# Product brief: six-axis arc welding robot

**Who and why**
- Job shops and subcontractors weld small steel parts in cells with a pedestal and a turning table. They want one arm that arrives ready to weld, with wire feeder and torch.
- Mid-priced: cost matters, but downtime costs the buyer more.
- 1,500 robots a year.

**Performance**
- Payload 6 kg at the tool flange, torch included. Its centre of mass may lie 100 mm out from the flange and 100 mm to the side.
- Reach 1,422 mm from the waist axis to the wrist.
- Speed: at least 180°/s on the three main axes, 360°/s on the next two and 540°/s on the last.
- The waist turns at least 150° each way. The forearm rolls at least 150° each way with the welding gear fitted.
- Repeatability ±0.1 mm.
- Welding current up to 300 A.

**Must fit**
- Pedestals in the field: four M16 bolts on a 260 mm square.
- Tool flange to ISO 9409-1-40-4-M6.
- Our controller cabinet: three-phase 200 V, 1.5 kVA.
- Total mass with welding gear no more than 155 kg, for the pedestals and the shop's hoist.

**Environment and duty**
- Indoors, in spatter, fume and conductive dust.
- Weld seams all shift, with fast moves between them.

**Safety and service**
- A power cut must neither drop the arm nor lose its position.
- A torch collision must stop the robot.
- If control fails at full speed, each main axis must still be caught at the end of its travel. Parts may need renewing afterwards.
- The wiring across the waist must be replaceable without taking the arm off its base.

**Open**
- Processes, materials and suppliers are the designer's choice.

The designer's answer:

## What the load does to each axis

The wrist must stand 1,422 mm from the waist axis. I put the shoulder 150 mm forward, make the lower arm 614 mm long, and set the forearm 155 mm above the elbow and 640 mm long. Stretched out, that gives 150 + 614 + √(155² + 640²) = 1,422 mm.

Close to the hardest static case is the arm level at full stretch, flange outward. With estimated link masses, the shoulder holds 9.81 × (14 × 0.30 + 26 × 0.69 + 8 × 1.08 + 2 × 1.30 + 6 × 1.47) = 414 N m. The elbow holds about 110 N m with the forearm level, and some 120 N m at its worst tilt. At bend and roll the load's lever is √(195² + 100²) = 219 mm, so 12.9 N m. At the twist it is 100 mm, so 5.9 N m.

## Where the wire feeder and torch cable go

A feeder on the floor would push wire through a cable longer than the whole reach, bent by every joint. On the elbow the torch cable crosses only the wrist. The price is about 5 kg at 0.83 m, or 41 N m on the shoulder at full stretch. I accept that.

The 17 mm torch cable could run inside the forearm, but then the roll drive and wrist would need large hollow reducers. I arch it outside, which allows a plain straight forearm and a quick cable change. It needs slack for the roll, and it can snag.

The feeder is at welding voltage. An acetal plate and four shouldered phenolic bushes separate it from its earthed aluminium tray. The plate reaches only 2 mm past the feeder's foot, so conductive dust could bridge it; it must be wider.

## Three heavy joints without a balancer

Waist, shoulder and elbow use cycloidal reducers, whose own main bearings carry the arm. A 3:1 spur stage and 40 pins give 120:1. The waist has a 450 W motor with 270 N m rated and 860 peak. Stretched out, the inertia of arm, load and motor rotor is about 65 kg m², so 860 / 65 = 13 rad/s² and full speed comes in 0.29 s.

The shoulder has an 850 W motor behind a reducer rated at 412 N m, 1,029 peak. A balancer would ease the 414 N m case, but adds mass and a wearing part for a pose that is held briefly. I leave it out. The elbow has 450 W and a smaller reducer, 167 N m rated and 412 peak.

Six M12 screws on an 88 mm circle hold each large carrier. At peak torque, friction must supply 1,029 / 0.044 / 6 = 3.9 kN per screw. A steel ring under the heads spares the aluminium.

## A slim wrist with its motors in the fork

Bend and twist motors could sit behind the elbow and drive through nested shafts. In the fork, two 0.81 kg motors about 0.45 m out cost the elbow only 7 N m, so I put them there, crosswise, each with a toothed belt under a side cover. Bend and roll use 80:1 strain-wave reducers, 18 N m rated as driven. The twist goes on through mitre gears to a 50:1 unit rated at 7 N m. The twist motor must also turn when the wrist bends, which the controller corrects.

## Catching a runaway axis

At 200°/s the arm, load and shoulder rotor carry about ½ × 56 × 3.49² = 341 J. A urethane buffer 48 mm across and 50 high takes 360 J in 21 mm of squeeze. One stands at each end of the shoulder's range, on a cast anvil in the head.

The waist has a steel-cored stop pin on the base and a 42CrMo4 block between two cast cheeks of the head. The pin bends at about 40 kN. It pushes the block below its slot, so the block tips: its top bears on one cheek, 41 mm above the push, and its lower part on the other, 18 mm below the top's hold. That lower part presses with 40 × 41 / 18 = 91 kN, some 10.5 mm out from the cheek's root. Cheeks 36 mm high and 18 mm thick would see 91,000 × 10.5 × 6 / (36 × 18²) = 490 MPa and break. I make them 36 mm thick, which leaves 123 MPa; the cast alloy yields near 165. Lugs and a small bumper stop the elbow.

## Castings for 1,500 a year

The base is sand-cast iron: it stands still, so its mass costs the drives nothing. Head, lower arm, elbow housing, forearm and wrist body are sand-cast A356, heat treated to T6, with machining stock on the main faces. Sand cores make the rooms for motors and cables, and tooling stays cheap at this volume. The lower arm is about 110 mm wide along its middle and up to 68 mm deep, with pockets on one side and a nearly closed back for stiffness in torsion.

The two fork covers share one die, so 3,000 a year justify die casting with 2.5 mm walls. The rear cap is die cast too. Flat covers, guards and feeder brackets are laser cut, and bent where needed, so they need no press tools. Shafts and housings are turned.

## What is bought

Motors with brakes and absolute encoders, reducers, bearings, seals, belts, mitre gears, buffers, sockets, feeder, 350 A torch and shock sensor are bought. The brakes are to hold the arm in a power cut, the shoulder's against 414 / 120 = 3.5 N m, which the motor's maker must confirm, and a lithium pack in the base keeps the encoders' count. The shock sensor opens the controller's stop circuit.

## Cables that roll instead of twist

Slip rings for six motors and encoders would be costly and noisy. The waist harness instead rolls as a U in a sleeve, in a 35 mm gap between two polypropylene liners. The wrist harness does the same round the hollow roll shaft, in a 14 mm gap. Between them, one unbroken sleeve of silicone-coated glass, which resists spatter, runs up the back of the lower arm. Current and gas reach the feeder by a separate lead that hangs behind the arm.

## Building it and getting back in

The waist reducer goes into the base, then the head, its clamp ring and the waist motor from above. The lower arm is hung with both its reducers fitted, then the elbow housing. Forearm and wrist are built on the bench and slid into the elbow as one unit. The wrist harness is drawn in only after that, so no loose wires have to pass the seals. Feeder and torch come last.

The waist harness unplugs behind a cover on the head. Its clips are reached through the connector opening in the base and from above, so the arm stays on.

## Check against the brief

- **Payload:** the torques suffice. The shoulder needs an estimated 414 N m at full stretch against 412, but that rating sets the reducer's life, not its strength: always at that load, it would lose 1 − (412 / 414)^(10/3) = 2% of it. The motor can hold 5.4 × 120 = 648 N m before losses, and the reducer's peak is 1,029. Elbow, roll, bend and twist hold it within their torque ratings; the tipping load on the wrist reducers' bearings is still to be confirmed with their maker. Any load beyond the 6 kg total makes the shoulder worse. Its reducer's life on a weld cycle is still to be worked out, from weighed masses.
- **Reach:** met, 1,422 mm.
- **Speed:** met by gearing. The main axes give 220, 200 and 220°/s, the wrist 410, 410 and 610°/s.
- **Waist range:** met, ±170°.
- **Roll range:** ±180° in the joint. The torch cable's slack is barely enough for half a turn, so this is to be tested with the gear on.
- **Repeatability:** to be tested.
- **Current:** torch and supply lead are for up to 350 A; whether the air-cooled torch holds 300 A all shift is to be tested. The lead is only 14 mm across with the gas inside, so its copper section has to be worked out for that current.
- **Interfaces:** met, with four 18 mm holes on a 260 mm square and the ISO flange.
- **Supply:** 200 V suits. Motor ratings add up to 2,050 W, so the 1.5 kVA limit relies on their not all working hard together; to be tested on a weld cycle.
- **Mass:** met, estimated at 139 kg with welding gear.
- **Power cut and collision:** provided for; to be tested.
- **Runaway stops:** missed on paper at both ends of the shoulder's range; the others are to be tested. With the arm stretched level at the rear end, gravity adds about 414 × 21 / 120 = 72 J to the 341, which is more than the buffer's 360, so it squeezes beyond 21 mm. A motor still driving at peak adds 1,029 × 21 / 120 = 180 J. At the forward end, 65° below level, the three make 341 + 31 + 180 = 552 J; a lug backs that buffer up, but its strength isn't shown. Larger buffers on a wider anvil must take all 593 J; their size, their room beside the arm's hub and the cable, and the anvil's load have to be worked out. A full-speed waist overrun bends the pin and may dent the block's slot. It brings ½ × 65 × 3.84² = 479 J, so at 40 kN the pin must give 12 mm; whether it snaps first has to be worked out, as have the elbow's energy and what its lugs bear. The head's cheeks outlast the pin's 40 kN on paper, but it may push harder as it leans over, so they need a crack check after the test. A hard shoulder stop may yield the head locally, so it needs a crack check too.
- **Spatter, dust and all-shift duty:** missed for fine dust, the rest to be tested. The head is open above the waist motor, though it holds unsealed plug pairs; the hatch and service covers have no gaskets, and a gap remains round the cable where it enters the junction box, so fine dust can get in. It also gets under the rear cap, and through the 1 mm gap below the head to the battery board; the cap needs a gasket and the board a closed cover. Each plug pair in the head needs a silicone boot tied shut round its wires, to be tested in fine dust; the boots' size and their room among the seven pairs have to be worked out. A fitted grommet must close the gap at the junction box; its hole has to be worked out from the cable's slant there and its movement as the elbow turns.
- **Waist cable change:** met by the layout. The harness bends about as tightly as its wires allow, so its life needs a flex test.
- **Cost:** not costed.

One limit remains for the controller: with the flange facing down, the torch meets the forearm at about 140° of twist either way, and the controller must bar that.

## Stops that may not catch, plugs that dust can reach

The model that follows has none of this yet: larger buffers on a wider anvil, boots over the head's plugs, the junction box's grommet, the rear cap's gasket, the battery board's cover, the wider feeder plate. No robot ships before all six are in.

design.py (build123d, millimetres) builds the pieces and their assembly, and ends with product, the parts list, where each made piece names the folder of its shop programs. Part 1 of 4:

FILE: design.py
"""Six-axis arc welding robot: 6 kg payload, 1,422 mm reach, with wire feeder and torch."""
import math
from bisect import bisect
from collections import namedtuple
from functools import cache
from itertools import accumulate

from build123d import *


SHOULDER_X, SHOULDER_Z = -150, 450
LOWER_ARM, RISE, UPPER_ARM, WRIST = 614, 155, 640, 95
LEAN = 7
SHOULDER, ELBOW, ROLL, BEND = (SHOULDER_X, SHOULDER_Z), (0, LOWER_ARM), (0, RISE), (-UPPER_ARM, 0)

# Foundry and shop practice
STOCK, DRAFT, LEAD_IN, SLIP, TIGHT, PRESS = 3, 1.5, 0.5, 0.04, 0.02, 0.07
EDGE_BREAK = 0.3  # on the milled edges and hole mouths of the large castings; it is not drawn
THIN, THICK, MOTOR_PLATE, HEAVY, BEND_RADIUS = 1.52, 3.04, 4.76, 6.35, 4
PITCH = {3: 0.5, 4: 0.7, 5: 0.8, 6: 1, 8: 1.25, 10: 1.5, 12: 1.75, 16: 1.5}
CLEAR = {3: 3.4, 4: 4.5, 5: 5.5, 6: 6.6, 8: 9, 10: 11, 12: 13.5, 16: 16.5}
GALLERY, PORT_THREAD, PIN_PLAY, PIN_PRESS = 4, 9, 0.02, 0.01
Plug = namedtuple("Plug", "thread length collar")
GREASE_PLUG, PORT_PLUG, PLUG_HEAD = Plug(10, 6, 14), Plug(6, 5, 10), 3

# Drives of axes 1 to 3
Cycloid = namedtuple("Cycloid", "carrier pilot flange seat width circle bolt carrier_bolt carrier_circle module teeth")
SIZE_40 = Cycloid(138, 160, 190, 48, 76, 175, 8, 12, 88, 1.5, 12)
SIZE_20 = Cycloid(108, 124, 145, 44, 65, 135, 6, 10, 72, 1, 14)
CASE_NECK, CASE_BOLTS, PINS, SPUR_RATIO, SHIFT, BACKLASH = 24, 16, 40, 3, 0.4, 0.08
SEAT_WALL, SEAT_DEPTH, SEAT_PILOT, CLAMP_RING = 32, 22, 3, 4.76
# Diamond pins: diameter and length of the shank; the head over its lands, across its relief, and its height; the angle at which the pin stands on the reducer
Dowel = namedtuple("Dowel", "d shank head waist height turn")
CARRIER_DOWEL, CASE_DOWEL, DIAMOND_LAND = Dowel(8, 11, 7.97, 6, 9, 75), Dowel(5, 8, 4.97, 3.6, 8, 90 + 180 / CASE_BOLTS), 1
MOTOR_SQUARE, MOTOR_SPIGOT, MOTOR_CIRCLE, MOTOR_FLANGE, MOTOR_SHAFT = 130, 110, 145, 12, 19
STATOR_450, STATOR_850, BRAKE_LENGTH, ENCODER_LENGTH = 72, 90, 36, 38
POWER_SOCKET, SIGNAL_SOCKET = (78, 17), (68, 22)
INPUT_SEAL = (30, 45, 7)
PINION_TOP, PINION_FLOOR, PINION_HUB, PINION_TEETH, PINION_END = -6, -28, -34, -53, -66
KEY, KEY_LENGTH, KEYWAY_TOP, KEYWAY_END = 5, 12, 11.8, -23

# Drives of axes 4 to 6. The reducers have the length of the catalogue's housed long-cup units
Wave = namedtuple("Wave", "flange body recess cup floor length pilot circle bolt bolts out_circle out_bolt")
SIZE_17 = Wave(79, 62, 50, 43, 31, 45, 20, 70, 4, 8, 27, 5)
SIZE_14 = Wave(66, 50, 43, 35, 27, 41, 11, 59, 3, 6, 19, 4)
WAVE_FLANGE, WAVE_PILOT, GENERATOR_END, OUTPUT_CIRCLE, OUTPUT_THREAD, OUTPUT_DOWEL = 5, 3, 14, 40, 10, 4
SHIM, END_PLAY = 0.95, 0.05
SMALL_SQUARE, SMALL_SPIGOT, SMALL_FLANGE, SMALL_STATOR, SMALL_BRAKE, SMALL_ENCODER = 60, 50, 6, 42, 24, 20
SHAFT, SHAFT_END = 8, 67
HUB_KEY, HUB_KEY_LENGTH, KEYSEAT, HUB_KEYWAY = 2, 8, 2.8, 5.3
MITRE_KEY, GENERATOR_KEY, TWIST_KEY, PULLEY_KEY = 14.5, 40.5, 50.5, 59.5
BELT_PITCH, PULLEY_TEETH, PULLEY_D, GROOVE, GROOVE_CIRCLE, PULLEY_FACE, PULLEY_STEP = 4.5, 20, 27.9, 3.2, 27.4, 8, 20
BELT_Y, BEND_BELT, TWIST_BELT = 61.5, 558, 387
BEND_SPAN, TWIST_SPAN = ((belt - PULLEY_TEETH * BELT_PITCH) / 2 for belt in (BEND_BELT, TWIST_BELT))
MITRE_TEETH, MITRE_BACK, MITRE_SCREW = 20, 20, 16
HOUSING_NOSE, HOUSING_SEAT, HOUSING_END, HOUSING_PILOT, HOUSING_CIRCLE = 28, 35, 53, 24, 32
TWIST_NOSE, TWIST_END, TWIST_SHAFT_END = 22, 44, 58
BEARING_688, BEARING_6808, BEARING_6814 = (8, 16, 5), (40, 52, 7), (70, 90, 10)
ROLL_SEAL, ROLL_FLOAT, ROLL_OUTLET_TURN = (70, 85, 8), 0.5, 58

# Hard stops, which meet about a degree past each end of the ranges of axes 1 to 3.
# At the shoulder the arm's flank squeezes a buffer by 21, which takes the 340 J of arm, load and rotor at full speed; the lug backs up the forward one.
Buffer = namedtuple("Buffer", "d height stud length")
WAIST_BUFFER, ARM_BUMPER, SHOULDER_BUFFER = Buffer(36, 19, 16, 24), Buffer(24, 20, 12, 14), Buffer(48, 50, 10, 16)
STOP_LUG, STOP_LUG_TOP, SHOULDER_LUG, ELBOW_LUGS = 30, 74, 269, (85.5, 168.5)
BUFFER_RADIUS, BUFFER_SEAT, BUFFER_Y, FORWARD_STOP = 120, 110, 108, 245
ANVIL_Y, ANVIL_TOP, ANVIL_FOOT = (84, 134), SHOULDER_Z - BUFFER_SEAT, 274
WEB_X, WEB_FOOT, WEB_TOP, WEB_ARCH, WEB_TOE = (-104, -70), 284, 396, 334, (-134, 274)
DOG_X, DOG_WIDTH, DOG_DEPTH, DOG_SPAN, DOG_PAD = -149, 19.05, 25.4, (154, 210), -170

# Zero of each axis (lower arm upright, upper arm level, flange down): a pin enters two holes, or a key two notches
ZERO_PIN, WRIST_ZERO_PIN, ZERO_NOTCH = 6, 4, 4

# Base
FOOT, FOOT_HEIGHT, FOOT_PITCH, DRUM, DRUM_TOP, BASE_FLOOR, BASE_HOLLOW = 300, 20, 260, 298, 172, 14, 84
BOX_BACK, BOX_HALF, BOX_TOP, BOX_MID, BEAM_UNDER = 270, 114, 150, 85, 126
WAIST_MOTOR_Z, OUTLET_Z, OUTLET_TURN, DRAIN_GROOVE = 208, 95, 60, 6
GASKET, GASKET_GAP, BUNG = 1.5, 1.25, 6
LOOP_RADIUS, LOOP_TOP_RADIUS, LOOP_Z, LINER, DUCT = 117.5, 112, 26, 1.5, 22
# Glide liners: outside diameter, foot, top, notches in the foot (from and to an angle, up to a height), the angle that the strip spans,
# and screw holes (angle, height). Both strips in the base have their ends at the grease duct.
Liner = namedtuple("Liner", "d foot top notches span holes")
LINER_TURN, LINER_PLAY, DRUM_LINER_SCREW, PEDESTAL_LINER_SCREW = OUTLET_TURN - 180, 0.4, 136, 74
DRUM_LINER = Liner(273, BASE_FLOOR, DRUM_TOP, ((104, 160, 141), (175, 180, 108), (-180, -175, 108)), 359, ((-270 - LINER_TURN, DRUM_LINER_SCREW),))
PEDESTAL_LINER = Liner(200, BASE_FLOOR, 163, ((113, 127, 58), (173, 180, 108), (-180, -173, 108)), 359, ((-LINER_TURN, PEDESTAL_LINER_SCREW),))
DRUM_LAND, PEDESTAL_LAND = DRUM_LINER.d + LINER_PLAY, PEDESTAL_LINER.d - 2 * LINER - LINER_PLAY

# Turning head
RIM, HEAD_UNDER, HEAD_WALL, BOSS, BOSS_FACE = 320, 173, 11, 184, 40
PAD_Y, HATCH_Y, HATCH, SHOULDER_MOTOR_Y, SIDE_PAD = -150, -120, (132, 222), -4, 118
HEAD_BACK, HEAD_BOX_HALF, SERVICE, SERVICE_SIZE, WAIST_WAY_LEAN = 202, 112, (0, 223), (156, 54), 35
HEAD_ROWS = [(184, -146, 146, -146, 146, 2, 0), (222, -149, 145, -145, 145, 2, 0), (262, -166, 143, -144, 143, (2, 2.2), 0),
             (292, -181, 138, -143, 138, (2, 2.4), 0), (308, -189, 112, -141, 124, (2, 2.5), 0), (320, -195, 62, -138, 100, (2.2, 2.6), 0),
             (346, -208, 16, -122, 62, (2.6, 2.8), 0), (372, -221, -56, -72, 42, (3, 3), 0), (405, -233, -96, -30, 37, (3.5, 3), 0),
             (445, -237, -100, -11, 35, (3.5, 3), 0)]

# Lower arm
ARM_FACE, ARM_SIDE, ARM_POCKET, ARM_SPINE, HUB_BACK, ARM_BACK, CLIP_FACE = 76, 77, 101, 92, 113, 145, 143
ARM_ROOT, ROOT_BACK = 85, 120  # the arm's back runs out over the shoulder hub
ARM_ROWS = [(s, -w, w, ARM_SIDE, top, 3.2, ARM_SIDE) for s, w, top in
            [(40, 68, 106), (ARM_ROOT, 63, ROOT_BACK), (130, 58, 134), (180, 56, ARM_BACK), (307, 55, ARM_BACK), (434, 56, ARM_BACK), (484, 57, 136), (540, 59, 111), (585, 60, 105)]]
ARM_EYES, ARM_BUMPERS, ARM_CLIPS = (286, 418), (126, 507), (205, 390)

# Elbow housing, about the elbow axis
ELBOW_MOTOR_Y, BARREL_FRONT, HOUSING_BACK, ROLL_MOTOR_X, FEEDER_PADS = 0, -196, 62, 12, 236
ROLL_ROOM = 110  # cored room ahead of the roll reducer
BARREL_ROWS = [(x, RISE + z0, RISE + z1, -far, -near, n, 0) for x, z0, z1, near, far, n in
               [(-197, -65, 65, -65, 65, 2), (-150, -66, 66, -66, 66, 2), (-84, -66, 66, -66, 66, 2), (-66, -70, 64, -68, 65, 2.6),
                (-38, -76, 60, -84, 62, 4), (10, -76, 60, -84, 62, 4), (42, -76, 60, -84, 62, 4), (63, -64, 60, -81, 61, 3.6)]]
JUNCTION, JUNCTION_SIZE, JUNCTION_PAD, JUNCTION_BACK = (-106, 150), (124, 116), 112, 146
HOIST, HOIST_FACES = (-3, 161), (("-Y", -88), ("+Y", 70))
USER_SOCKET, USER_PAD, WIRE_WAY, LEAD_HOLE, TRUNK_NOTCH = (36, -52), 217, (35, 112), (32, -36), (-128, -82)
CAP_D, CAP_LENGTH, CAP_CIRCLE, CAP_SCREWS, RETAINER_CIRCLE, RETAINER = 120, 50, 109, 6, 108, 12

# Upper arm and wrist, about the roll axis
NECK, NECK_END, NECK_BORE, NECK_CIRCLE = 82, -209, 40, 59
FORK_HEIGHT, FORK_SIDE, FORK_GAP, FORK_REAR = 92, 48, 37, -360
BEND_STEP = 12  # the prong that holds the bend reducer is so much thicker than the other
BEND_SIDE = FORK_SIDE + BEND_STEP
COVER_DEPTH, COVER_WALL, COVER_SEAT = 23, 2.5, 5
ROLL_TUBE, ROLL_BORE, ROLL_SHOULDER, ROLL_GREASE, ROLL_COLLAR, ROLL_WINDOW = 44, 34, -184, -180, -169, (-166, -130, 20)
# The wrist harness rolls as a U between a drum on the roll shaft and a liner in the barrel, in a gap too narrow for its legs to cross
ROLL_LINER, ROLL_LINER_TURN = Liner(99, 56, 165, ((-180, -130, 70), (130, 180, 70)), 356, ()), 167
ROLL_DRUM, ROLL_DRUM_WALL, ROLL_DRUM_SPAN, DRUM_SCREW, DRUM_SCREW_HEAD = 68, 3, (-163, -50), -60, -28
BRIDGE_TIE, DRUM_TIE, NECK_TIE, FORK_TIE = -64, -154, -305, -449
WRIST_D, WRIST_FACE, WRIST_CHEEK, WRIST_CAP_END = 70, -42, BEND_SIDE - SIZE_17.length, -84
OUTPUT_HEADS, WRIST_CAP_HEADS = -27, -71

# Welding gear
TRAY_Z, TRAY_FRONT, TRAY_BACK, TRAY_HALF, TRAY_TAIL, TRAY_SLOPE, TRAY_LIP, TRAY_CORNER = 282, -218, 12, 52, 80, 30, 40, 8
FOOT_HALF, FOOT_TOP, INSULATOR, BUSH_HOLE, BUSH_FLANGE, WIRE_Z, WIRE_Y = 38, 270, 3, 8.5, 3, 360, -30
FEEDER_Z, VALVE_PORT = TRAY_Z + THICK + INSULATOR, (WIRE_Y, 310)
ADAPTER_END, SENSOR_END, TORCH_X, TORCH_SHANK, TORCH_BEND = -107, -174, -145, 32, 35
HOLDER_BAR, HOLDER_EYE, CLINCH_HOLE, TIE_HOLE = 20, 36, 10.5, 4
TORCH_KEY, TORCH_KEYWAY, TORCH_DOWEL = 4, 18, 4

# Harness clips: bore, and the way from the bundle to the screw
Clip = namedtuple("Clip", "bore reach")
TRUNK_CLIP, CLIP_14, LOOP_CLIP = Clip(13, 16), Clip(14, 17), Clip(17, 19)
CLIP_BAND, CLIP_WIDTH = 2, 14
HEAD_CLIP, HEAD_CLIP_TURN, JUNCTION_CLIP, JUNCTION_CLIP_TURN, ELBOW_CLIP = (-2, 316), 50, (-146, 114), 45, (73, -12)

CUT = Mode.SUBTRACT
UPRIGHT = Plane((0, 0, 0), x_dir=(0, 0, 1), z_dir=(0, 1, 0))


# ---------------------------------------------------------------- patterns and outlines

def polar(radius, angle, at=(0, 0)):
    return at[0] + radius * math.cos(math.radians(angle)), at[1] + radius * math.sin(math.radians(angle))


def ring(d, count, first=0, at=(0, 0)):
    """A bolt circle."""
    return [polar(d / 2, first + 360 * k / count, at) for k in range(count)]


def oblong(u0, u1, v0, v1, radius=0):
    return [(u0, v0, radius), (u1, v0, radius), (u1, v1, radius), (u0, v1, radius)]


def centred(width, height, radius=0, at=(0, 0)):
    return oblong(at[0] - width / 2, at[0] + width / 2, at[1] - height / 2, at[1] + height / 2, radius)


def grid(us, vs):
    return [(u, v) for u in us for v in vs]


def corners(width, height, at=(0, 0)):
    return [c[:2] for c in centred(width, height, 0, at)]


def carrier_bolts(size, at=(0, 0)):
    return [polar(size.carrier_circle / 2, side + step, at) for side in (90, 270) for step in (-30, 0, 30)]


def carrier_dowel(size, at=(0, 0)):
    return [polar(size.carrier / 2 - 7.5, CARRIER_DOWEL.turn, at)]


def case_dowel(size, at=(0, 0)):
    return [polar(size.circle / 2, CASE_DOWEL.turn, at)]


Socket = namedtuple("Socket", "at holes window rows heavy")
POWER_PANEL, SIGNAL_PANEL = Socket((-74, BOX_MID), (32, 103), (35, 86), 6, True), Socket((-8, 93), (32, 70), (35, 52), 4, False)  # housing sizes 16B and 6B
PANELS = (POWER_PANEL, SIGNAL_PANEL)
BOX_MOUTH = centred(192, 98, 8, (0, BOX_MID))
PLATE_SCREWS = grid((-102, 0, 102), (BOX_MID - 56, BOX_MID + 56))
BASE_USER_SOCKET, BATTERY_SCREW, BOARD = (26, 49), (25, 72), (66, BOX_MID)
BOARD_SIZE, BOARD_HOLES, BATTERY_D, BATTERY_AXIS, BATTERY_REACH = (56, 88), (48, 80), 19, 15.5, 32
BASE_CLIP, BASE_CLIP_X, WAIST_CLIP_TURN = (0, LOOP_Z + LOOP_CLIP.reach), LOOP_RADIUS - LOOP_CLIP.bore / 2 - CLIP_BAND, -45
WAIST_CLIP, WASHER_6 = polar(LOOP_TOP_RADIUS - LOOP_CLIP.reach, WAIST_CLIP_TURN), (12, 6.4, 1.6)
FLOOR_CLIP, HEAD_FLOOR, EARTH_STUD = (0, -99), 189, (-42, 128)
HARNESS_WAY, HARNESS_HOLE = oblong(96, 134, -42, 42, 18), centred(22, 28, 10, (117, -4))
HEADER_X, HEADER_ROWS, STANDOFF = 12, range(-25, 26, 10), 14
DRAINS, STOP_X, EARTH, WAIST_INLET = ring(232, 2), 168, (225, 70), (76, 0)
WAIST_ZERO, SHOULDER_ZERO, ELBOW_ZERO, BEND_ZERO = polar(153, 120), (101, 65), (82, 295), (0, -37.5)
DOG_SCREWS, GUARD_SCREWS, HATCH_SCREWS = grid((0,), (182, 201)), grid((-22, 2), (332,)), corners(38, 34, HATCH)
SERVICE_SCREWS, USER_SCREWS = corners(180, 48, SERVICE), corners(19.8, 19.8)
ARM_PLUGS = [*ring(110, 2), *ring(80, 2, 0, ELBOW)]
JUNCTION_SCREWS = [(-160, 200), (-52, 200), (-52, 100), (-161, 150)]
FEEDER_FOOT_SCREWS, CHEEK_SCREWS, FEEDER_SCREWS = grid((-160, -56), (-18, 18)), grid((-139, -92), (256,)), grid((-164, -76), (-20, 20))
SENSOR_SOCKET, TAIL_SCREWS, CHEEK_HOLES, NIPPLE = (-14, 260), grid((20, 70), (-13,)), grid((-124, -52), (246,)), (-172, RISE)
FOOT_TIE, TRAY_TIES = (-136, -6), ((-7, 42), (-30, 42))
FOOT_TIE_HOLES, TRAY_TIE_HOLES = ring(2 * TIE_HOLE, 2, 90, FOOT_TIE), [p for tie in TRAY_TIES for p in ring(2 * TIE_HOLE, 2, 0, tie)]
TWIST_ZERO = centred(ZERO_NOTCH, 8, 1.8, (0, WRIST_D / 2 + 0.5))
HOLDER_DOWELS, SENSOR_DOWEL = grid((0,), (-8, 8)), [polar(30, 68)]
COVER_SCREWS = grid((-590, -449, -358), (-38, 38))
MOTOR_PLATE_SCREWS, BEND_PORTS = corners(36, 71), ring(38, 2, 90)
OUTPUT_HOLES = ring(OUTPUT_CIRCLE, 8, -22.5)
BEND_BOLTS, BEND_DOWEL = OUTPUT_HOLES[:6], (0, OUTPUT_CIRCLE / 2)
RETAINER_SCREWS = [polar(RETAINER_CIRCLE / 2, a) for a in (25, 90, 155, 205, 270, 335)]
HOLDER_SCREWS, PINCH_SCREWS = grid((-10, 10), (0,)), grid((30,), (SENSOR_END - 9, SENSOR_END - 27))


# ---------------------------------------------------------------- features
# A place on a face is given by the two other coordinates: (y, z) across X, (x, z) across Y, (x, y) across Z.

def place(way, level=0, at=(0, 0)):
    """The plane at that level whose normal points the given way, such as "-Y"."""
    k = "XYZ".index(way[-1])
    normal = [(-1 if way[0] == "-" else 1) * (i == k) for i in range(3)]
    return Plane((*at[:k], level, *at[k:]), x_dir=(1, 0, 0) if k else (0, 1, 0), z_dir=normal)


def across(axis, level):
    return place("-Y" if axis[-1] == "Y" else axis[-1], level)


def outline(points, plane=Plane.XY):
    """A closed sketch through (u, v) or (u, v, corner radius)."""
    with BuildSketch(plane, mode=Mode.PRIVATE) as sketch:
        with BuildLine():
            Polyline([p[:2] for p in points], close=True)
        make_face()
        for u, v, radius in (p for p in points if len(p) > 2 and p[2]):
            fillet(sketch.vertices().sort_by_distance((u, v, 0))[0], radius)
    return sketch.sketch


def prism(axis, points, a, b, mode=Mode.ADD):
    return extrude(outline(points, across(axis, min(a, b))), abs(b - a), dir=place(axis[-1]).z_dir, mode=mode)


def drafted(axis, points, parting, *ends, draft=DRAFT, edge=0, mode=Mode.ADD):
    """A cast pad or pocket that narrows from the parting to each end, where its edge is rounded."""
    for end in ends:
        way = place(axis).z_dir * math.copysign(1, end - parting)
        face = outline(points, across(axis, parting)).face()
        pad = Solid.extrude_taper(face if face.normal_at().dot(way) > 0 else -face, way * abs(end - parting), draft)
        add(pad.fillet(edge, pad.faces().sort_by(Axis((0, 0, 0), way))[-1].edges()) if edge else pad, mode=mode)


def turned(axis, profile, at=((0, 0),), mode=Mode.ADD):
    """A closed profile of (diameter, level) or (diameter, level, corner radius), revolved at each place."""
    plane = place(axis[-1])
    half = Plane(plane.origin, x_dir=plane.x_dir, z_dir=-plane.y_dir)
    solid = revolve(outline([(p[0] / 2, *p[1:]) for p in profile], half), Axis(plane.origin, plane.z_dir), mode=Mode.PRIVATE)
    with Locations(*[place(axis, 0, p).origin for p in at]):
        add(solid, mode=mode)


def rod(axis, d, a, b, at=((0, 0),), mode=Mode.ADD):
    with Locations(*[place(axis, (a + b) / 2, p) for p in at]):
        Cylinder(d / 2, abs(b - a), mode=mode)


def boss(axis, d, root, tip, at=((0, 0),), edge=1.5, draft=3, mode=Mode.ADD):
    """A round cast boss, d across at its tip."""
    turned(axis, [(0, root), (d + 2 * abs(tip - root) * math.tan(math.radians(draft)), root), (d, tip, edge), (0, tip)], at, mode)


# Machined features keep a record of themselves, from which the programs take their sizes.
Cut = namedtuple("Cut", "kind name way top bottom at d")
CUTS = []


def lathed(profile, axis="Z"):
    """The turned body of a piece."""
    CUTS.append(Cut("lathe", "", axis, 0, 0, profile, 0))
    turned(axis, profile)


def faced(name, way, level, points, stock=9):
    """An open face, milled flat."""
    top = level + stock * int(way[0] + "1")
    CUTS.append(Cut("face", name, way, top, level, points, 0))
    prism(way, points, top, level, CUT)


def pocket(name, way, top, bottom, points):
    CUTS.append(Cut("pocket", name, way, top, bottom, points, 0))
    prism(way, points, top, bottom, CUT)


def bored(name, way, d, top, bottom, at=((0, 0),)):
    """A milled recess or spot face."""
    CUTS.append(Cut("bore", name, way, top, bottom, at, d))
    rod(way, d, top, bottom, at, CUT)


def seat(name, way, d, top, bottom, at=((0, 0),)):
    """A fitted bore with its lead-in."""
    CUTS.append(Cut("seat", name, way, top, bottom, at, d))
    turned(way, [(0, top), (d + 2 * LEAD_IN, top), (d, top - LEAD_IN * int(way[0] + "1")), (d, bottom), (0, bottom)], at, CUT)


def drilled(name, way, d, top, bottom, at=((0, 0),), kind="drill"):
    """Through holes; kind "ream" for H7, "counterbore" for a flat floor."""
    CUTS.append(Cut(kind, name, way, top, bottom, at, d))
    rod(way, d, top, bottom, at, CUT)


def tapped(name, way, d, top, depth, at=((0, 0),), through=False):
    """Tapped holes; a blind one is drilled two pitches deeper."""
    down, core = -int(way[0] + "1"), round(d - PITCH[d] + 0.01, 1)
    end = top + down * depth
    CUTS.append(Cut("tap through" if through else "tap", name, way, top, end, at, d))
    floor = end + down * 2 * PITCH[d]
    point = [(0, end)] if through else [(core, end), (core, floor), (0, floor + down * core / 2 * math.tan(math.radians(20)))]
    turned(way, [(0, top), (d, top), (d, end), *point], at, CUT)


def pinned(name, way, d, top, depth, at):
    """Blind H7 holes, drilled 2 deeper than they are reamed."""
    down, core = -int(way[0] + "1"), round(d - 0.2, 1)
    end = top + down * depth
    CUTS.append(Cut("pin", name, way, top, end, at, d))
    turned(way, [(0, top), (d, top), (d, end), (core, end), (core, end + 2 * down), (0, end + down * (2 + 0.18 * core))], at, CUT)


def toward(start, end):
    return Plane(start, z_dir=Vector(end) - Vector(start)).location


def spot_faced(name, start, end, d, over=4):
    """A flat seat at the start of a slanted hole."""
    CUTS.append(Cut("spot", name, "", over, 0, (start, end), d))
    with Locations(toward(start, end) * Pos(0, 0, -over / 2)):
        Cylinder(d / 2, over, mode=CUT)


def gallery(name, start, end, thread=0, face=0, depth=PORT_THREAD):
    """A drilled way between two points; its mouth may be spot faced and tapped."""
    d, length = round(thread - PITCH[thread], 1) if thread else GALLERY, math.dist(start, end)
    if face:
        spot_faced(name, start, end, face)
    CUTS.append(Cut("gallery", name, "", (thread, depth), length, (start, end), d))
    mouth = [(thread, 0), (thread, depth), (d, depth)] if thread else [(d, 0)]
    with BuildPart(mode=Mode.PRIVATE) as hole:
        turned("Z", [(0, 0), *mouth, (d, length), (0, length + 0.3 * d)])
    add(toward(start, end) * hole.part, mode=CUT)


def grease_port(name, port, plug=PORT_PLUG):
    gallery(name, *port, plug.thread, plug.collar + 2)


def section(x, y0, y1, z0, z1, n, mid, slope):
    """A rounded outline across X, widest at mid; n is its fullness, above and below. Both halves lean in by the draft."""
    y, half, edges = (y0 + y1) / 2, (y1 - y0) / 2, []
    for high, power in zip((z1 - mid, z0 - mid), n):
        if abs(high) < 1e-6:
            edges.append(Edge.make_line((x, y1, mid), (x, y0, mid)))
            continue
        lean = min(slope * abs(high), 0.6 * half)
        turns = [k * math.pi / 400 for k in range(401)]
        rise = [abs(math.sin(t)) ** (2 / power) if 0 < k < 400 else 0 for k, t in enumerate(turns)]
        fine = [(x, y + (half - lean * r) * math.copysign(abs(math.cos(t)) ** (2 / power), math.cos(t)), mid + high * r) for t, r in zip(turns, rise)]
        run = [0, *accumulate(math.dist(a, b) for a, b in zip(fine, fine[1:]))]
        spots = [(bisect(run, s := run[-1] * k / 12) - 1, s) for k in range(1, 12)]
        inner = [Vector(fine[i]) + (Vector(fine[i + 1]) - Vector(fine[i])) * ((s - run[i]) / (run[i + 1] - run[i])) for i, s in spots]
        ways = [Vector(0, -lean, way * high).normalized() * (run[-1] / 12) for way in (1, -1)]
        edges.append(Edge.make_spline([Vector(fine[0]), *inner, Vector(fine[-1])], ways, parameters=list(range(13)), scale=False))
    return Wire(edges)


def even(rows, count=22):
    """Rows at even steps, on curves through the given ones that never overshoot."""
    flat = [(*r[:5], *(r[5] if isinstance(r[5], tuple) else (r[5], r[5])), r[6]) for r in rows]
    steps = [math.hypot(b[0] - a[0], max(abs(v - u) for u, v in zip(a[1:5], b[1:5]))) for a, b in zip(flat, flat[1:])]
    rates = [[(v - u) / h for u, v in zip(a, b)] for a, b, h in zip(flat, flat[1:], steps)]
    slopes = [rates[0], *([2 * p * q / (p + q) if p * q > 0 else 0 for p, q in zip(a, b)] for a, b in zip(rates, rates[1:])), rates[-1]]
    for i in range(count):
        s, k = i * sum(steps) / (count - 1), 0
        while k < len(steps) - 1 and s > steps[k]:
            s, k = s - steps[k], k + 1
        t, h = s / steps[k], steps[k]
        r = [(1 + 2 * t) * (1 - t) ** 2 * a + t * (1 - t) ** 2 * h * p + t * t * (3 - 2 * t) * b + t * t * (t - 1) * h * q
             for a, b, p, q in zip(flat[k], flat[k + 1], slopes[k], slopes[k + 1])]
        yield (*r[:5], (r[5], r[6]), r[7])


def flowing(rows, plane, mode=Mode.ADD):
    """A sculpted body, lofted along the plane's X through rows (x, y0, y1, z0, z1, fullness, parting)."""
    rows = list(even(rows))
    near = [(rows[max(k - 1, 0)], rows[min(k + 1, len(rows) - 1)]) for k in range(len(rows))]
    steep = [min(math.hypot(1, max(abs(b[1] - a[1]), abs(b[2] - a[2])) / (b[0] - a[0])), 4) for a, b in near]
    add(Solid.make_loft([plane * section(*r, math.tan(math.radians(DRAFT)) * s) for r, s in zip(rows, steep)]), mode=mode)


def half_tooth(module, teeth, shift, backlash, radius):
    """Half the angle, in degrees, that a 20 degree involute tooth spans at that radius."""
    pressure = math.radians(20)
    there = math.acos(min(module * teeth / 2 * math.cos(pressure) / radius, 1))
    thickness = module * (math.pi / 2 + 2 * shift * math.tan(pressure)) - backlash
    return math.degrees(thickness / (module * teeth) + math.tan(pressure) - pressure - math.tan(there) + there)


def tooth_gaps(module, teeth, shift, backlash, a, b):
    """Cuts involute teeth into the blank between two levels; a tooth points along X."""
    root, tip = module * (teeth / 2 + shift - 1.25), module * (teeth / 2 + shift + 1.05)
    start = max(root + 0.05, module * teeth / 2 * math.cos(math.radians(20)))
    radii = [root, *(start + (tip - start) * (k / 4) ** 1.5 for k in range(5))]
    left, right = ([polar(r, side * (180 / teeth - half_tooth(module, teeth, shift, backlash, r))) for r in radii] for side in (1, -1))
    with BuildSketch(mode=Mode.PRIVATE) as gap:
        with BuildLine():
            Polyline(left[1], left[0], right[0], right[1])
            Spline(left[1:])
            Spline(right[1:])
            Polyline(left[-1], (tip + module, 0), right[-1])
        make_face()
    with BuildSketch(Plane.XY.offset(a), mode=Mode.PRIVATE) as gaps:
        with PolarLocations(0, teeth, 180 / teeth):
            add(gap.sketch)
    extrude(gaps.sketch, b - a, dir=(0, 0, 1), mode=CUT)


def drive_seat(name, way, level, size, at=(0, 0)):
    """The wall between a large motor, whose face lies at that level, and its reducer's carrier"""
    out, back = int(way[0] + "1"), {"+": "-", "-": "+"}[way[0]] + way[1]
    floor, carrier = level - out * SEAT_DEPTH, level - out * SEAT_WALL
    bored(f"{name} motor spigot", way, MOTOR_SPIGOT, level, floor, [at])
    # Liquid gasket seals the carrier's face and its bolts; the film is not drawn
    seat(f"{name} carrier pilot", back, size.carrier, carrier - out * SEAT_PILOT, carrier, [at])
    bored(f"{name} pinion way", back, 38, carrier, floor + out, [at])
    seat(f"{name} lip seal", back, INPUT_SEAL[1], carrier, carrier + out * INPUT_SEAL[2], [at])
    drilled(f"{name} carrier bolts", back, CLEAR[size.carrier_bolt], carrier, floor, carrier_bolts(size, at))
    drilled(f"{name} carrier dowel", back, CARRIER_DOWEL.d + PIN_PLAY, carrier, level if size is SIZE_40 else floor, carrier_dowel(size, at), "ream")
    tapped(f"{name} motor screws", way, 8, level, 16, ring(MOTOR_CIRCLE, 4, 45, at))


# ---------------------------------------------------------------- castings
# Each has its outside, with machining stock; the rooms that cores leave in it; and the openings that hold the cores.
Casting = namedtuple("Casting", "outside rooms openings")

# Grease ports, from the mouth inward. Grease enters each cycloid at its spur gears and leaves behind its discs
WAIST_OUTLET = [(*polar(radius, OUTLET_TURN), OUTLET_Z) for radius in (146, 76)]
WAIST_WAY = [(x, 0, z) for x, z in (polar(-run, 90 - WAIST_WAY_LEAN, (WAIST_INLET[0], WAIST_MOTOR_Z - 10)) for run in (24, 0))]
SHOULDER_INLET = [(SHOULDER_X - radius, 21, SHOULDER_Z) for radius in (90, 59)]
ELBOW_INLET = [(radius, 27, 0) for radius in (80, 46)]
ROLL_OUTLET = [(ROLL_GREASE, *polar(radius, ROLL_OUTLET_TURN, ROLL)) for radius in (64, 41)]
MITRE_PORTS = [[(side * radius, 4, 0) for radius in (29.5, 10)] for side in (1, -1)]


def as_cast(casting):
    add(casting.outside)
    for hollow in (*casting.rooms, *casting.openings):
        add(hollow, mode=CUT)


@cache
def base_casting():
    with BuildPart() as outside:
        drafted("Z", centred(FOOT, FOOT, 20), FOOT_HEIGHT, -STOCK)
        boss("Z", DRUM - 7, FOOT_HEIGHT, DRUM_TOP + STOCK, draft=1.2)
        drafted("Z", oblong(60, BOX_BACK + 6, -BOX_HALF, BOX_HALF, 6), FOOT_HEIGHT, BOX_TOP, draft=1.2, edge=4)  # connector box
        boss("Z", 28, BOX_TOP - 2, BOX_TOP + 4, [EARTH])
        boss("Z", WAIST_BUFFER.d + 2, BOX_TOP - 2, BOX_TOP + 4, [(STOP_X, 0)])
        boss("Z", 18, FOOT_HEIGHT, BOX_TOP, [WAIST_ZERO], draft=1.2)  # lug of the zero hole, under the stop dog's sweep
        drafted("Z", centred(FOOT + 20, 24), -STOCK - 1, DRAIN_GROOVE, draft=10, mode=CUT)  # groove under the drains
    with BuildPart() as room:  # ring-shaped room of the harness loop
        foot, land = BASE_FLOOR + 6, DRUM_LINER_SCREW  # the inner liner lies on two lands; the drum's wall grows toward the foot, which feeds it
        turned("Z", [(174, foot, 5), (PEDESTAL_LAND, foot), (PEDESTAL_LAND, BASE_FLOOR), (DRUM_LAND, BASE_FLOOR),
                     (DRUM_LAND, land + 8), (276, land + 12), (276, DRUM_TOP), (0, DRUM_TOP), (0, 96), (138, 96, 2), (142, 101, 2), (153, 101, 2),
                     (153, 131), (PEDESTAL_LAND, 131, 2), (PEDESTAL_LAND, 104, 4), (174, 90, 8)])
        rod("X", 14, 84, PEDESTAL_LAND / 2 - 0.1, [(0, PEDESTAL_LINER_SCREW)], CUT)  # boss of the inner liner's screw
        prism("X", BOX_MOUTH, 100, BOX_BACK)
        drafted("Z", [(100, -50), (88, -103), (BOX_BACK - 16, -103, 8), (BOX_BACK - 16, 103, 8), (88, 103), (100, 50)], BOX_MID, 29, 141, draft=1, edge=4)
        drafted("Z", centred(32, 2 * BOX_HALF, 0, (STOP_X, 0)), 143, BEAM_UNDER, draft=5, edge=3, mode=CUT)  # beam under the waist buffer
        with Locations(Rot(0, 0, OUTLET_TURN)):
            rod("X", DUCT, 84, 144, [(0, OUTLET_Z)], CUT)  # duct of the grease outlet, where the loop never comes
        rod("X", DUCT - 2, 84, BASE_CLIP_X, [BASE_CLIP], CUT)  # boss of the loop's clip, which faces the connector mouth
    with BuildPart() as mouth:
        boss("Z", 274, DRUM_TOP - 4, DRUM_TOP + 30, draft=2)
    with BuildPart() as back:
        drafted("Z", oblong(BOX_BACK - 10, BOX_BACK + 40, -124, 124, 4), FOOT_HEIGHT, BOX_TOP + 8, draft=1.2)
        prism("X", centred(FOOT, 2 * FOOT), 0, BOX_BACK + STOCK, CUT)
        prism("X", BOX_MOUTH, BOX_BACK - 1, BOX_BACK + 20)
    with BuildPart() as under:  # hollow under the reducer's pedestal
        turned("Z", [(0, -32), (150, -32), (152, -STOCK), (146, BASE_HOLLOW, 8), (0, BASE_HOLLOW)])
    return Casting(outside.part, [room.part], [mouth.part, back.part, under.part])


def make_base():
    flange = WAIST_MOTOR_Z - SEAT_WALL - SIZE_40.seat
    with BuildPart() as base:
        as_cast(base_casting())
        faced("foot", "-Z", 0, centred(FOOT + 4, FOOT + 4), 4)
        drilled("anchor holes", "-Z", 18, 0, FOOT_HEIGHT, corners(FOOT_PITCH, FOOT_PITCH))  # four M16 on a 260 square
        drilled("dowel holes", "-Z", 12, 0, FOOT_HEIGHT, grid((-136,), (-96, 96)), "ream")
        drilled("drains", "-Z", 8, DRAIN_GROOVE, BASE_FLOOR, DRAINS)
        faced("drum", "+Z", DRUM_TOP, centred(DRUM, DRUM, 90), 4)
        pinned("zero hole", "+Z", ZERO_PIN, BOX_TOP, 12, [WAIST_ZERO])
        drilled("anchor spot faces", "+Z", 30, FOOT_HEIGHT + 1, FOOT_HEIGHT - 2, corners(FOOT_PITCH, FOOT_PITCH), "counterbore")
        bored("pedestal", "+Z", PEDESTAL_LINER.d + 2, flange + 4, flange)
        seat("reducer pilot", "+Z", SIZE_40.pilot, flange, 98)
        tapped("case screws", "+Z", 8, flange, 18, ring(SIZE_40.circle, CASE_BOLTS))
        pinned("case dowel", "+Z", CASE_DOWEL.d, flange, CASE_DOWEL.shank, case_dowel(SIZE_40))
        grease_port("grease outlet", WAIST_OUTLET, GREASE_PLUG)
        bored("earth pad", "+Z", 31, BOX_TOP + 5, BOX_TOP + 2, [EARTH])
        bored("buffer pad", "+Z", WAIST_BUFFER.d + 5, BOX_TOP + 5, BOX_TOP + 2, [(STOP_X, 0)])
        tapped("buffer", "+Z", WAIST_BUFFER.stud, BOX_TOP + 2, 26, [(STOP_X, 0)], through=True)
        tapped("earth screw", "+Z", 6, BOX_TOP + 2, 11, [EARTH], through=True)
        faced("connector face", "+X", BOX_BACK, oblong(-BOX_HALF - 2, BOX_HALF + 2, FOOT_HEIGHT - 2, BOX_TOP + 2), 7)
        gallery("harness clip", (BASE_CLIP_X, *BASE_CLIP), (BASE_CLIP_X - 16, *BASE_CLIP), 6, depth=12)
        gallery("pedestal liner", *((PEDESTAL_LAND / 2 - depth, 0, PEDESTAL_LINER_SCREW) for depth in (0, 14)), 5, depth=11)
        gallery("drum liner", *((0, DRUM / 2 - depth, DRUM_LINER_SCREW) for depth in (2, 20)), 5, depth=14)
        tapped("plate screws", "+X", 5, BOX_BACK, 10, PLATE_SCREWS)
    return base.part


def arm_relief(wall):
    """What the lower arm and its hub sweep on the head's far side, grown by a wall."""
    turned("Y", [(0, BOSS_FACE - wall), (202 + 2 * wall, BOSS_FACE - wall, 4), (212 + 2 * wall, 170), (0, 170)], [SHOULDER], CUT)
    drafted("Y", [(-300, 420), (-50 + wall, 420), (-136 + wall, 214), (-300, 214)], 170, 71 - wall, edge=4, mode=CUT)


def motor_scoop():
    turned("Y", [(0, SHOULDER_MOTOR_Y - STOCK), (168, SHOULDER_MOTOR_Y - STOCK, 3), (176, -30, 40), (252, -100, 60), (272, -170), (0, -170)], [SHOULDER], CUT)


def forward_seat(along, back=0):
    """A place (x, z) on the seat of the forward buffer, so far out along the arm, or so far behind it."""
    return polar(BUFFER_SEAT + back, FORWARD_STOP + 90, polar(along, FORWARD_STOP, SHOULDER))


FORWARD_BUFFER = [(x, BUFFER_Y, z) for x, z in (forward_seat(BUFFER_RADIUS), forward_seat(BUFFER_RADIUS, 24))]
REAR_BUFFER = (SHOULDER_X + BUFFER_RADIUS, BUFFER_Y)
ANVIL = [(*forward_seat(152, -4), 5), (8, ANVIL_FOOT + 22, 8), (8, ANVIL_TOP + 4, 6), (*forward_seat(68, -4), 6)]
NECK_WEB = [(*WEB_TOE, 6), (-84, WEB_ARCH, 80), (0, WEB_ARCH, 50), (46, WEB_FOOT, 20), (ANVIL_Y[0] + 12, WEB_FOOT, 8), (ANVIL_Y[0] + 12, WEB_TOP, 8),
            (WEB_TOE[0], WEB_TOP, 8)]
WEB_BLEND = [(WEB_X[0], 360, 4), (WEB_X[1] - 2, 360, 4), (WEB_X[1] - 2, WEB_TOP - 2, 30), (-62, 428, 4), (WEB_X[0], 428, 4)]


def anvil(mode):
    """The block under both shoulder buffers"""
    drafted("Y", ANVIL, *ANVIL_Y, mode=mode)
    if mode is CUT:
        prism("Z", centred(16, 36, 5, (REAR_BUFFER[0], 122)), 180, 296, CUT)  # its rib, down to the floor and clear of the motor's seat
        drafted("X", NECK_WEB, sum(WEB_X) / 2, *WEB_X, edge=4, mode=CUT)  # its web closes the back of the shoulder's neck, and arches over to the near wall


@cache
def head_casting():
    with BuildPart() as outside:
        flowing(HEAD_ROWS, UPRIGHT)
        arm_relief(0)
        turned("Y", [(0, -16), (BOSS - 2, -16, 4), (BOSS, 0), (BOSS - 3, BOSS_FACE + 1, 7), (0, BOSS_FACE + 1)], [SHOULDER])
        turned("Z", [(0, HEAD_UNDER - 1), (RIM, HEAD_UNDER - 1), (RIM, 191, 6), (270, 200), (0, 200)])
        with BuildPart(mode=Mode.ADD):  # drafted stock under the rim
            prism("X", [(0, HEAD_UNDER - 5.5), (170, HEAD_UNDER - 2), (170, HEAD_UNDER), (-170, HEAD_UNDER), (-170, HEAD_UNDER - 2)], -170, 170)
            rod("Z", RIM, 160, 180, mode=Mode.INTERSECT)
        drafted("Y", [(40, 178), (HEAD_BACK, 178, 10), (HEAD_BACK, 304, 34), (40, 304)], 0, -HEAD_BOX_HALF, HEAD_BOX_HALF, edge=5)  # harness box
        drafted("Y", centred(56, 52, 6, HATCH), -80, HATCH_Y - STOCK)
        drafted("Y", oblong(102, 164, 258, 298, 6), -108, HATCH_Y + 1, draft=5, edge=2)  # raised panel over the hatch
        drafted("Y", [(-94, 219, 10), (64, 219, 10), (64, 318, 10), (24, 318, 8), (14, 346, 8), (-34, 346, 8), (-48, 318, 8), (-94, 318, 10)], -90, PAD_Y - STOCK)
        drafted("Y", oblong(190, HEAD_BACK + 5, 186, 260, 3), 0, -102, 102)  # pad of the service cover
        for side, front in ((-1, -142), (1, -124)):
            drafted("Y", oblong(front, -88, 232, 264, 5), 20 * side, SIDE_PAD * side, edge=3)  # side pads
        drafted("Y", oblong(DOG_PAD, -130, HEAD_UNDER + 1, DOG_SPAN[1] + 2, 4), 0, -46, 46, edge=2)  # cheeks of the stop dog, 36 thick to outlast the stop pin
        anvil(Mode.ADD)
        drafted("Y", [(*forward_seat(152, -5.5), 5), (WEB_X[1] + 2, WEB_FOOT), (WEB_X[1] + 2, ANVIL_TOP + 6), (*forward_seat(66, -5.5), 6)],
                20, ANVIL_Y[0] + 1)  # its web to the shoulder's neck
        drafted("Y", WEB_BLEND, 0, -13, 28, edge=3)  # the neck's web blends into the shoulder boss
        boss("Y", 22, ANVIL_Y[0] + 1, CLIP_FACE + 2, [HEAD_CLIP], draft=DRAFT)
        boss("Y", STOP_LUG, 30, STOP_LUG_TOP, [polar(ARM_BUMPERS[0], SHOULDER_LUG, SHOULDER)], edge=2, draft=DRAFT)  # stop lug
        radius, turn = SHOULDER_ZERO
        ear = [(*polar(side * 8, turn + 90, polar(reach, turn, SHOULDER)), 7) for reach, side in ((78, 1), (78, -1), (radius + 8, -1), (radius + 8, 1))]
        drafted("Y", ear, 0, BOSS_FACE + 2, edge=2)  # lug of the zero hole
        motor_scoop()
    with BuildPart() as room:  # the neck's front wall grows toward the shoulder boss
        flowing([(189, -135, 135, -135, 135, 2, 0), (222, -137, 134, -134, 134, 2, 0), (262, -153, 132, -133, 132, (2, 2.2), 0),
                 (286, -165, 126, -132, 127, (2, 2.4), 0), (299, -170, 96, -131, 113, (2, 2.5), 0), (312, -175, 50, -128, 90, (2.2, 2.6), 0),
                 (340, -182, 12, -113, 52, (2.6, 2.8), 0), (349, -183, -6, -101, 42, (2.8, 2.9), 0), (356, -174, -24, -88, 34, (3, 3), 0)], UPRIGHT)
        arm_relief(HEAD_WALL)
        drafted("Y", [(60, 190), (192, 190, 8), (192, 293, 24), (60, 293)], 0, -102, 102, draft=1)
        boss("Z", 170, 185, WAIST_MOTOR_Z + STOCK, draft=10, mode=CUT)
        rod("Z", 18, HEAD_FLOOR, WAIST_MOTOR_Z + 8, [WAIST_CLIP])  # room for the screw of the loop's clip
        boss("Z", MOTOR_SPIGOT - 10, WAIST_MOTOR_Z + 8, WAIST_MOTOR_Z - SEAT_DEPTH + STOCK, edge=4)
        prism("Z", oblong(-170, -114, -70, -29, 10), 345, 380)  # opening under the shoulder motor
        prism("Z", oblong(-100, -56, -80, 80), WAIST_MOTOR_Z - 1, WAIST_MOTOR_Z + 8)  # cast low where the shoulder boss overhangs
        anvil(CUT)
        motor_scoop()
    with BuildPart() as top:  # the waist motor goes in from above
        drafted("Y", oblong(-78, 100, 240, 384, 16), 0, -94, 98, edge=12)
        drafted("Y", oblong(-75, 54, 244, 380, 16), 0, -124, edge=12)
        anvil(CUT)
    with BuildPart() as window:
        drafted("Y", oblong(-47, 18, 241, 311, 8), -110, -175)
    return Casting(outside.part, [room.part], [top.part, window.part])


def make_turning_head():
    with BuildPart() as head:
        as_cast(head_casting())
        faced("underside", "-Z", HEAD_UNDER, centred(RIM + 4, RIM + 4, 150), 6)
        pocket("harness way", "-Z", HEAD_UNDER, 194, HARNESS_WAY)
        drilled("waist zero hole", "-Z", ZERO_PIN, HEAD_UNDER, 196, [WAIST_ZERO], "ream")
        tapped("branch clip", "-Z", 6, HEAD_UNDER, 17, [FLOOR_CLIP], through=True)
        drilled("loop clip", "-Z", CLEAR[6], HEAD_UNDER, HEAD_FLOOR + 1, [WAIST_CLIP])
        pocket("waist motor face", "+Z", WAIST_MOTOR_Z + 4, WAIST_MOTOR_Z, oblong(-57, 92, -92, 83.5, 31.5))
        bored("shoulder motor face", "-Y", 167, SHOULDER_MOTOR_Y - STOCK - 1, SHOULDER_MOTOR_Y, [SHOULDER])
        bored("reducer room", "+Y", SIZE_40.pilot + 4, BOSS_FACE + 3, SHOULDER_MOTOR_Y + SEAT_WALL + SEAT_PILOT, [SHOULDER])
        drive_seat("waist", "+Z", WAIST_MOTOR_Z, SIZE_40)
        drive_seat("shoulder", "-Y", SHOULDER_MOTOR_Y, SIZE_40, SHOULDER)
        tapped("waist grease nipple", "+Z", 6, WAIST_MOTOR_Z, 9, [WAIST_INLET])
        spot_faced("waist grease way", *WAIST_WAY, GALLERY + 2, over=6)
        gallery("waist grease way", *WAIST_WAY)
        grease_port("shoulder grease inlet", SHOULDER_INLET)
        gallery("shoulder grease way", *((SHOULDER_X - 61, y, SHOULDER_Z) for y in (29, 21)))
        pinned("shoulder zero hole", "+Y", ZERO_PIN, BOSS_FACE + 2, 10, [polar(*SHOULDER_ZERO, SHOULDER)])
        bored("rear buffer seat", "+Z", SHOULDER_BUFFER.d + 8, ANVIL_TOP + 5, ANVIL_TOP, [REAR_BUFFER])
        tapped("rear buffer", "+Z", SHOULDER_BUFFER.stud, ANVIL_TOP, SHOULDER_BUFFER.length + 3, [REAR_BUFFER])
        gallery("forward buffer", *FORWARD_BUFFER, SHOULDER_BUFFER.stud, SHOULDER_BUFFER.d + 2, SHOULDER_BUFFER.length + 3)
        faced("window pad", "-Y", PAD_Y, oblong(-96, 66, 217, 348), 4)
        tapped("user holes", "-Y", 6, PAD_Y, 10, grid((-72, 46), (248, 298)))
        tapped("guard screws", "-Y", 6, PAD_Y, 12, GUARD_SCREWS)
        pocket("hatch pad", "-Y", HATCH_Y - 4, HATCH_Y, centred(66, 62, 10, HATCH))
        bored("hand hole", "-Y", 32, HATCH_Y, -99, [HATCH])
        tapped("hatch screws", "-Y", 4, HATCH_Y, 10, HATCH_SCREWS)
        tapped("box hole", "-Y", 8, -HEAD_BOX_HALF, 12, [(178, 281)], through=True)
        bored("trunk clip pad", "+Y", 30, CLIP_FACE + 3, CLIP_FACE, [HEAD_CLIP])
        bored("trunk way", "+Y", 56, 142, 86, [(56, 296)])
        tapped("trunk clip", "+Y", 6, CLIP_FACE, 13, [HEAD_CLIP])
        faced("service pad", "+X", HEAD_BACK, centred(210, 80, 0, SERVICE), 6)
        pocket("service opening", "+X", HEAD_BACK, 188, centred(*SERVICE_SIZE, 10, SERVICE))
        tapped("service cover screws", "+X", 4, HEAD_BACK, 13, SERVICE_SCREWS, through=True)
        pocket("stop dog slot", "-X", DOG_PAD - 1, DOG_X, centred(DOG_WIDTH + 0.15, 60, 7, (0, 192)))
        tapped("stop dog screws", "-X", 8, DOG_X, 16, DOG_SCREWS)
    return head.part


def saddle(s0, s1, s2):
    """A pocket of the lower arm that reaches down both sides of an eye."""
    return [(-44, s0, 7), (-23, s0, 7), (-23, s1, 12), (23, s1, 12), (23, s0, 7), (44, s0, 7), (44, s2, 8), (-44, s2, 8)]

@cache
def lower_arm_casting():
    with BuildPart() as outside:
        flowing(ARM_ROWS, UPRIGHT)
        for d, at in ((194, (0, 0)), (152, ELBOW)):
            turned("Y", [(0, ARM_FACE - STOCK), (d - 1, ARM_FACE - STOCK), (d, ARM_SIDE), (d - 5, HUB_BACK, 12), (0, HUB_BACK)], [at])
        boss("Y", 14, ARM_SIDE, 100, [polar(99, 143)], edge=4)  # lug of the zero mark
        for s in ARM_CLIPS:  # the back is whole, for stiffness in torsion; the trunk is clipped to these pads
            drafted("Y", oblong(-14, 30, s - 11, s + 11, 6), ARM_BACK - 12, ARM_BACK + 1, draft=8)
    with BuildPart() as pockets:
        for size, at in ((SIZE_40, (0, 0)), (SIZE_20, ELBOW)):
            floor = ARM_FACE + size.width - size.seat - 1
            turned("Y", [(0, 52), (size.pilot - 8, 52), (size.pilot - 6, ARM_FACE - STOCK), (size.pilot - 9, floor, 4), (0, floor)], [at])
        for points in (saddle(412, 446, 488), oblong(-44, 44, 354, 386, 8), saddle(254, 316, 342), oblong(-44, 44, 192, 234, 8), saddle(106, 142, 166)):
            drafted("Y", points, ARM_SIDE, 60, ARM_POCKET, draft=5, edge=3)
        drafted("Y", oblong(-17, 17, 180, 400), ARM_POCKET + 1, ARM_SPINE, draft=8, edge=3, mode=CUT)  # spine along the pockets' floor
    return Casting(outside.part, [], pockets.solids())


def make_lower_arm():
    with BuildPart() as arm:
        as_cast(lower_arm_casting())
        for name, size, at in (("shoulder", SIZE_40, (0, 0)), ("elbow", SIZE_20, ELBOW)):
            faced(f"{name} hub", "-Y", ARM_FACE, centred(size.flange + 12, size.flange + 10, 70, at), 4)
            seat(f"{name} reducer pilot", "-Y", size.pilot, ARM_FACE, ARM_FACE + size.width - size.seat + 1.5, [at])
            tapped(f"{name} case screws", "-Y", size.bolt, ARM_FACE, 2 * size.bolt + 2, ring(size.circle, CASE_BOLTS, 0, at))
            pinned(f"{name} case dowel", "-Y", CASE_DOWEL.d, ARM_FACE, CASE_DOWEL.shank, case_dowel(size, at))
        drilled("zero holes", "-Y", ZERO_PIN, ARM_FACE, ROOT_BACK + 2, [polar(*SHOULDER_ZERO), polar(*ELBOW_ZERO, ELBOW)], "ream")
        drilled("eyes", "-Y", 25, ARM_SIDE, ARM_BACK + 1, grid((0,), ARM_EYES))
        drilled("tooling holes", "-Y", 9, ARM_SIDE, 135, grid((0,), ARM_BUMPERS))
        tapped("user holes", "-Y", 8, ARM_SIDE, 14, grid((-35, 35), (179, 399)))
        tapped("small user holes", "-Y", 6, ARM_SIDE, 12, grid((-35, 35), (244,)))
        tapped("rib holes", "-Y", 5, ARM_SIDE, 10, [*grid((-40, 40), (348,)), (12, 110)])
        tapped("bumpers", "-Y", ARM_BUMPER.stud, ARM_SIDE, ARM_BUMPER.length + 3, grid((0,), ARM_BUMPERS))
        for s in ARM_CLIPS:
            pocket("clip pad", "+Y", ARM_BACK + 7, CLIP_FACE, oblong(-20, 36, s - 13, s + 13, 7))
        tapped("trunk clips", "+Y", 6, CLIP_FACE, 13, grid((TRUNK_CLIP.reach,), ARM_CLIPS))
        drilled("plug seats", "+Y", GREASE_PLUG.collar + 2, HUB_BACK + 1, HUB_BACK - 1, ARM_PLUGS, "counterbore")
        tapped("grease ports", "+Y", GREASE_PLUG.thread, HUB_BACK - 1, 14, ARM_PLUGS, through=True)
    return arm.part


def end_stock(points, level, out):
    """Drafted stock on an end face that lies along the pull."""
    with BuildPart(mode=Mode.PRIVATE) as pad:
        prism("Z", [(level, -90), (level + out * 1.5, -90), (level + out * 4, 0), (level + out * 1.5, 90), (level, 90)], -300, 300)
        prism("X", points, level - 9, level + 9, Mode.INTERSECT)
    add(pad.part)


@cache
def elbow_casting():
    with BuildPart() as outside:
        flowing(BARREL_ROWS, Plane.XZ)
        end_stock(centred(126, 126, 62, ROLL), BARREL_FRONT, -1)
        end_stock(oblong(-79, 59, RISE - 62, RISE + 58, 44), HOUSING_BACK, 1)
        turned("Y", [(0, -STOCK), (163, -STOCK), (164, 0), (161, BOSS_FACE + 2, 7), (0, BOSS_FACE + 2)])
        drafted("Y", [(-184, 130), (-184, 92, 10), (-68, -38), (40, 20), (40, 110)], 0, BOSS_FACE, edge=6)  # strut
        loft([outline([(-186, 176), (-184, 92), (-70, -36), (-68, 60), (-64, 180)], across("Y", 0)),
              outline([(-158, 152), (-152, 87), (-94, 30), (-76, 62), (-73, 162)], across("Y", -68))], ruled=True)  # its faceted cheek
        drafted("Y", centred(JUNCTION_SIZE[0] + 6, JUNCTION_SIZE[1] + 6, 14, JUNCTION), 0, JUNCTION_BACK + STOCK, draft=1.2)  # junction box
        for x in (-160, -56):
            drafted("Y", oblong(x - 13, x + 13, 200, FEEDER_PADS + STOCK, 3), 0, -32, 32)
        drafted("Y", oblong(USER_SOCKET[0] - 15, USER_SOCKET[0] + 15, 190, USER_PAD + STOCK, 3), 0, -67, 6)
        for _, y in HOIST_FACES:
            boss("Y", 34, 0.8 * y, y + math.copysign(2, y), [HOIST], draft=10)
        boss("Y", 20, -56, -72, [NIPPLE], draft=10)
        lugs = [polar(LOWER_ARM - ARM_BUMPERS[1], angle) for angle in ELBOW_LUGS]
        boss("Y", STOP_LUG, 0, STOP_LUG_TOP, lugs, edge=2, draft=1.2)  # stop lugs
        for rib in (centred(16, 76, 3, (lugs[1][0], 59)), centred(58, 16, 3, (-21, lugs[0][1]))):  # ribs back them against the junction box
            drafted("Y", rib, 34, STOP_LUG_TOP - 3, draft=2, edge=1.5)
        boss("Y", 14, 0, BOSS_FACE + 4, [polar(*ELBOW_ZERO)], edge=3, draft=DRAFT)  # lug of the zero hole
    with BuildPart() as room:
        front, rear = -ROLL_LINER.top, 2 - ROLL_LINER.foot
        turned("X", [(0, -204), (78, -204), (78, front), (ROLL_LINER.d, front), (ROLL_LINER.d, rear), (ROLL_ROOM, rear + 3, 4), (ROLL_ROOM, -30, 6), (54, -30), (54, 10), (94, 10),
                     (94, 70), (0, 70)], [ROLL])
        prism("X", oblong(-74, 53, RISE - 66, RISE + 51, 32), 10, 50)
        prism("X", [(48, 80), (60, 80), (60, 136), (48, 122)], 10, 50, CUT)
        prism("X", centred(26, 26, 9, WIRE_WAY), -64, 14)  # wire way past the roll reducer
        loft([outline([(-168, 120), (-168, 90), (-92, 6), (-82, 60), (-82, 120)], across("Y", 30)),
              outline([(-146, 120), (-144, 92), (-97, 44), (-86, 66), (-84, 120)], across("Y", -56))], ruled=True)
        prism("Y", centred(JUNCTION_SIZE[0] - 14, JUNCTION_SIZE[1] - 14, 20, JUNCTION), 20, 130)
        rod("Y", 14, 60, 131, JUNCTION_SCREWS[3:], CUT)
        rod("Y", 26, 60, JUNCTION_PAD + STOCK, [(JUNCTION_CLIP[0] - 3, JUNCTION_CLIP[1] - 3)], CUT)
        prism("X", [(47.5, RISE - 9, 3), (55.5, RISE - 9), (50, 210), (42, 210)], BRIDGE_TIE - 4, BRIDGE_TIE + 4, CUT)  # tie bridge
        prism("X", oblong(50, 64, RISE - 9, RISE - 3), BRIDGE_TIE, -48, CUT)
    with BuildPart() as hatch:
        drafted("Y", centred(JUNCTION_SIZE[0] - 13, JUNCTION_SIZE[1] - 13, 20, JUNCTION), 128, 172)
        boss("Y", 14, 175, 120, JUNCTION_SCREWS[3:], mode=CUT)
    with BuildPart() as front:
        turned("X", [(0, -232), (78, -226), (78, -195), (0, -195)], [ROLL])
    with BuildPart() as back:
        turned("X", [(0, 60), (94, 60), (94, 92), (0, 98)], [ROLL])
    return Casting(outside.part, [room.part], [hatch.part, front.part, back.part])
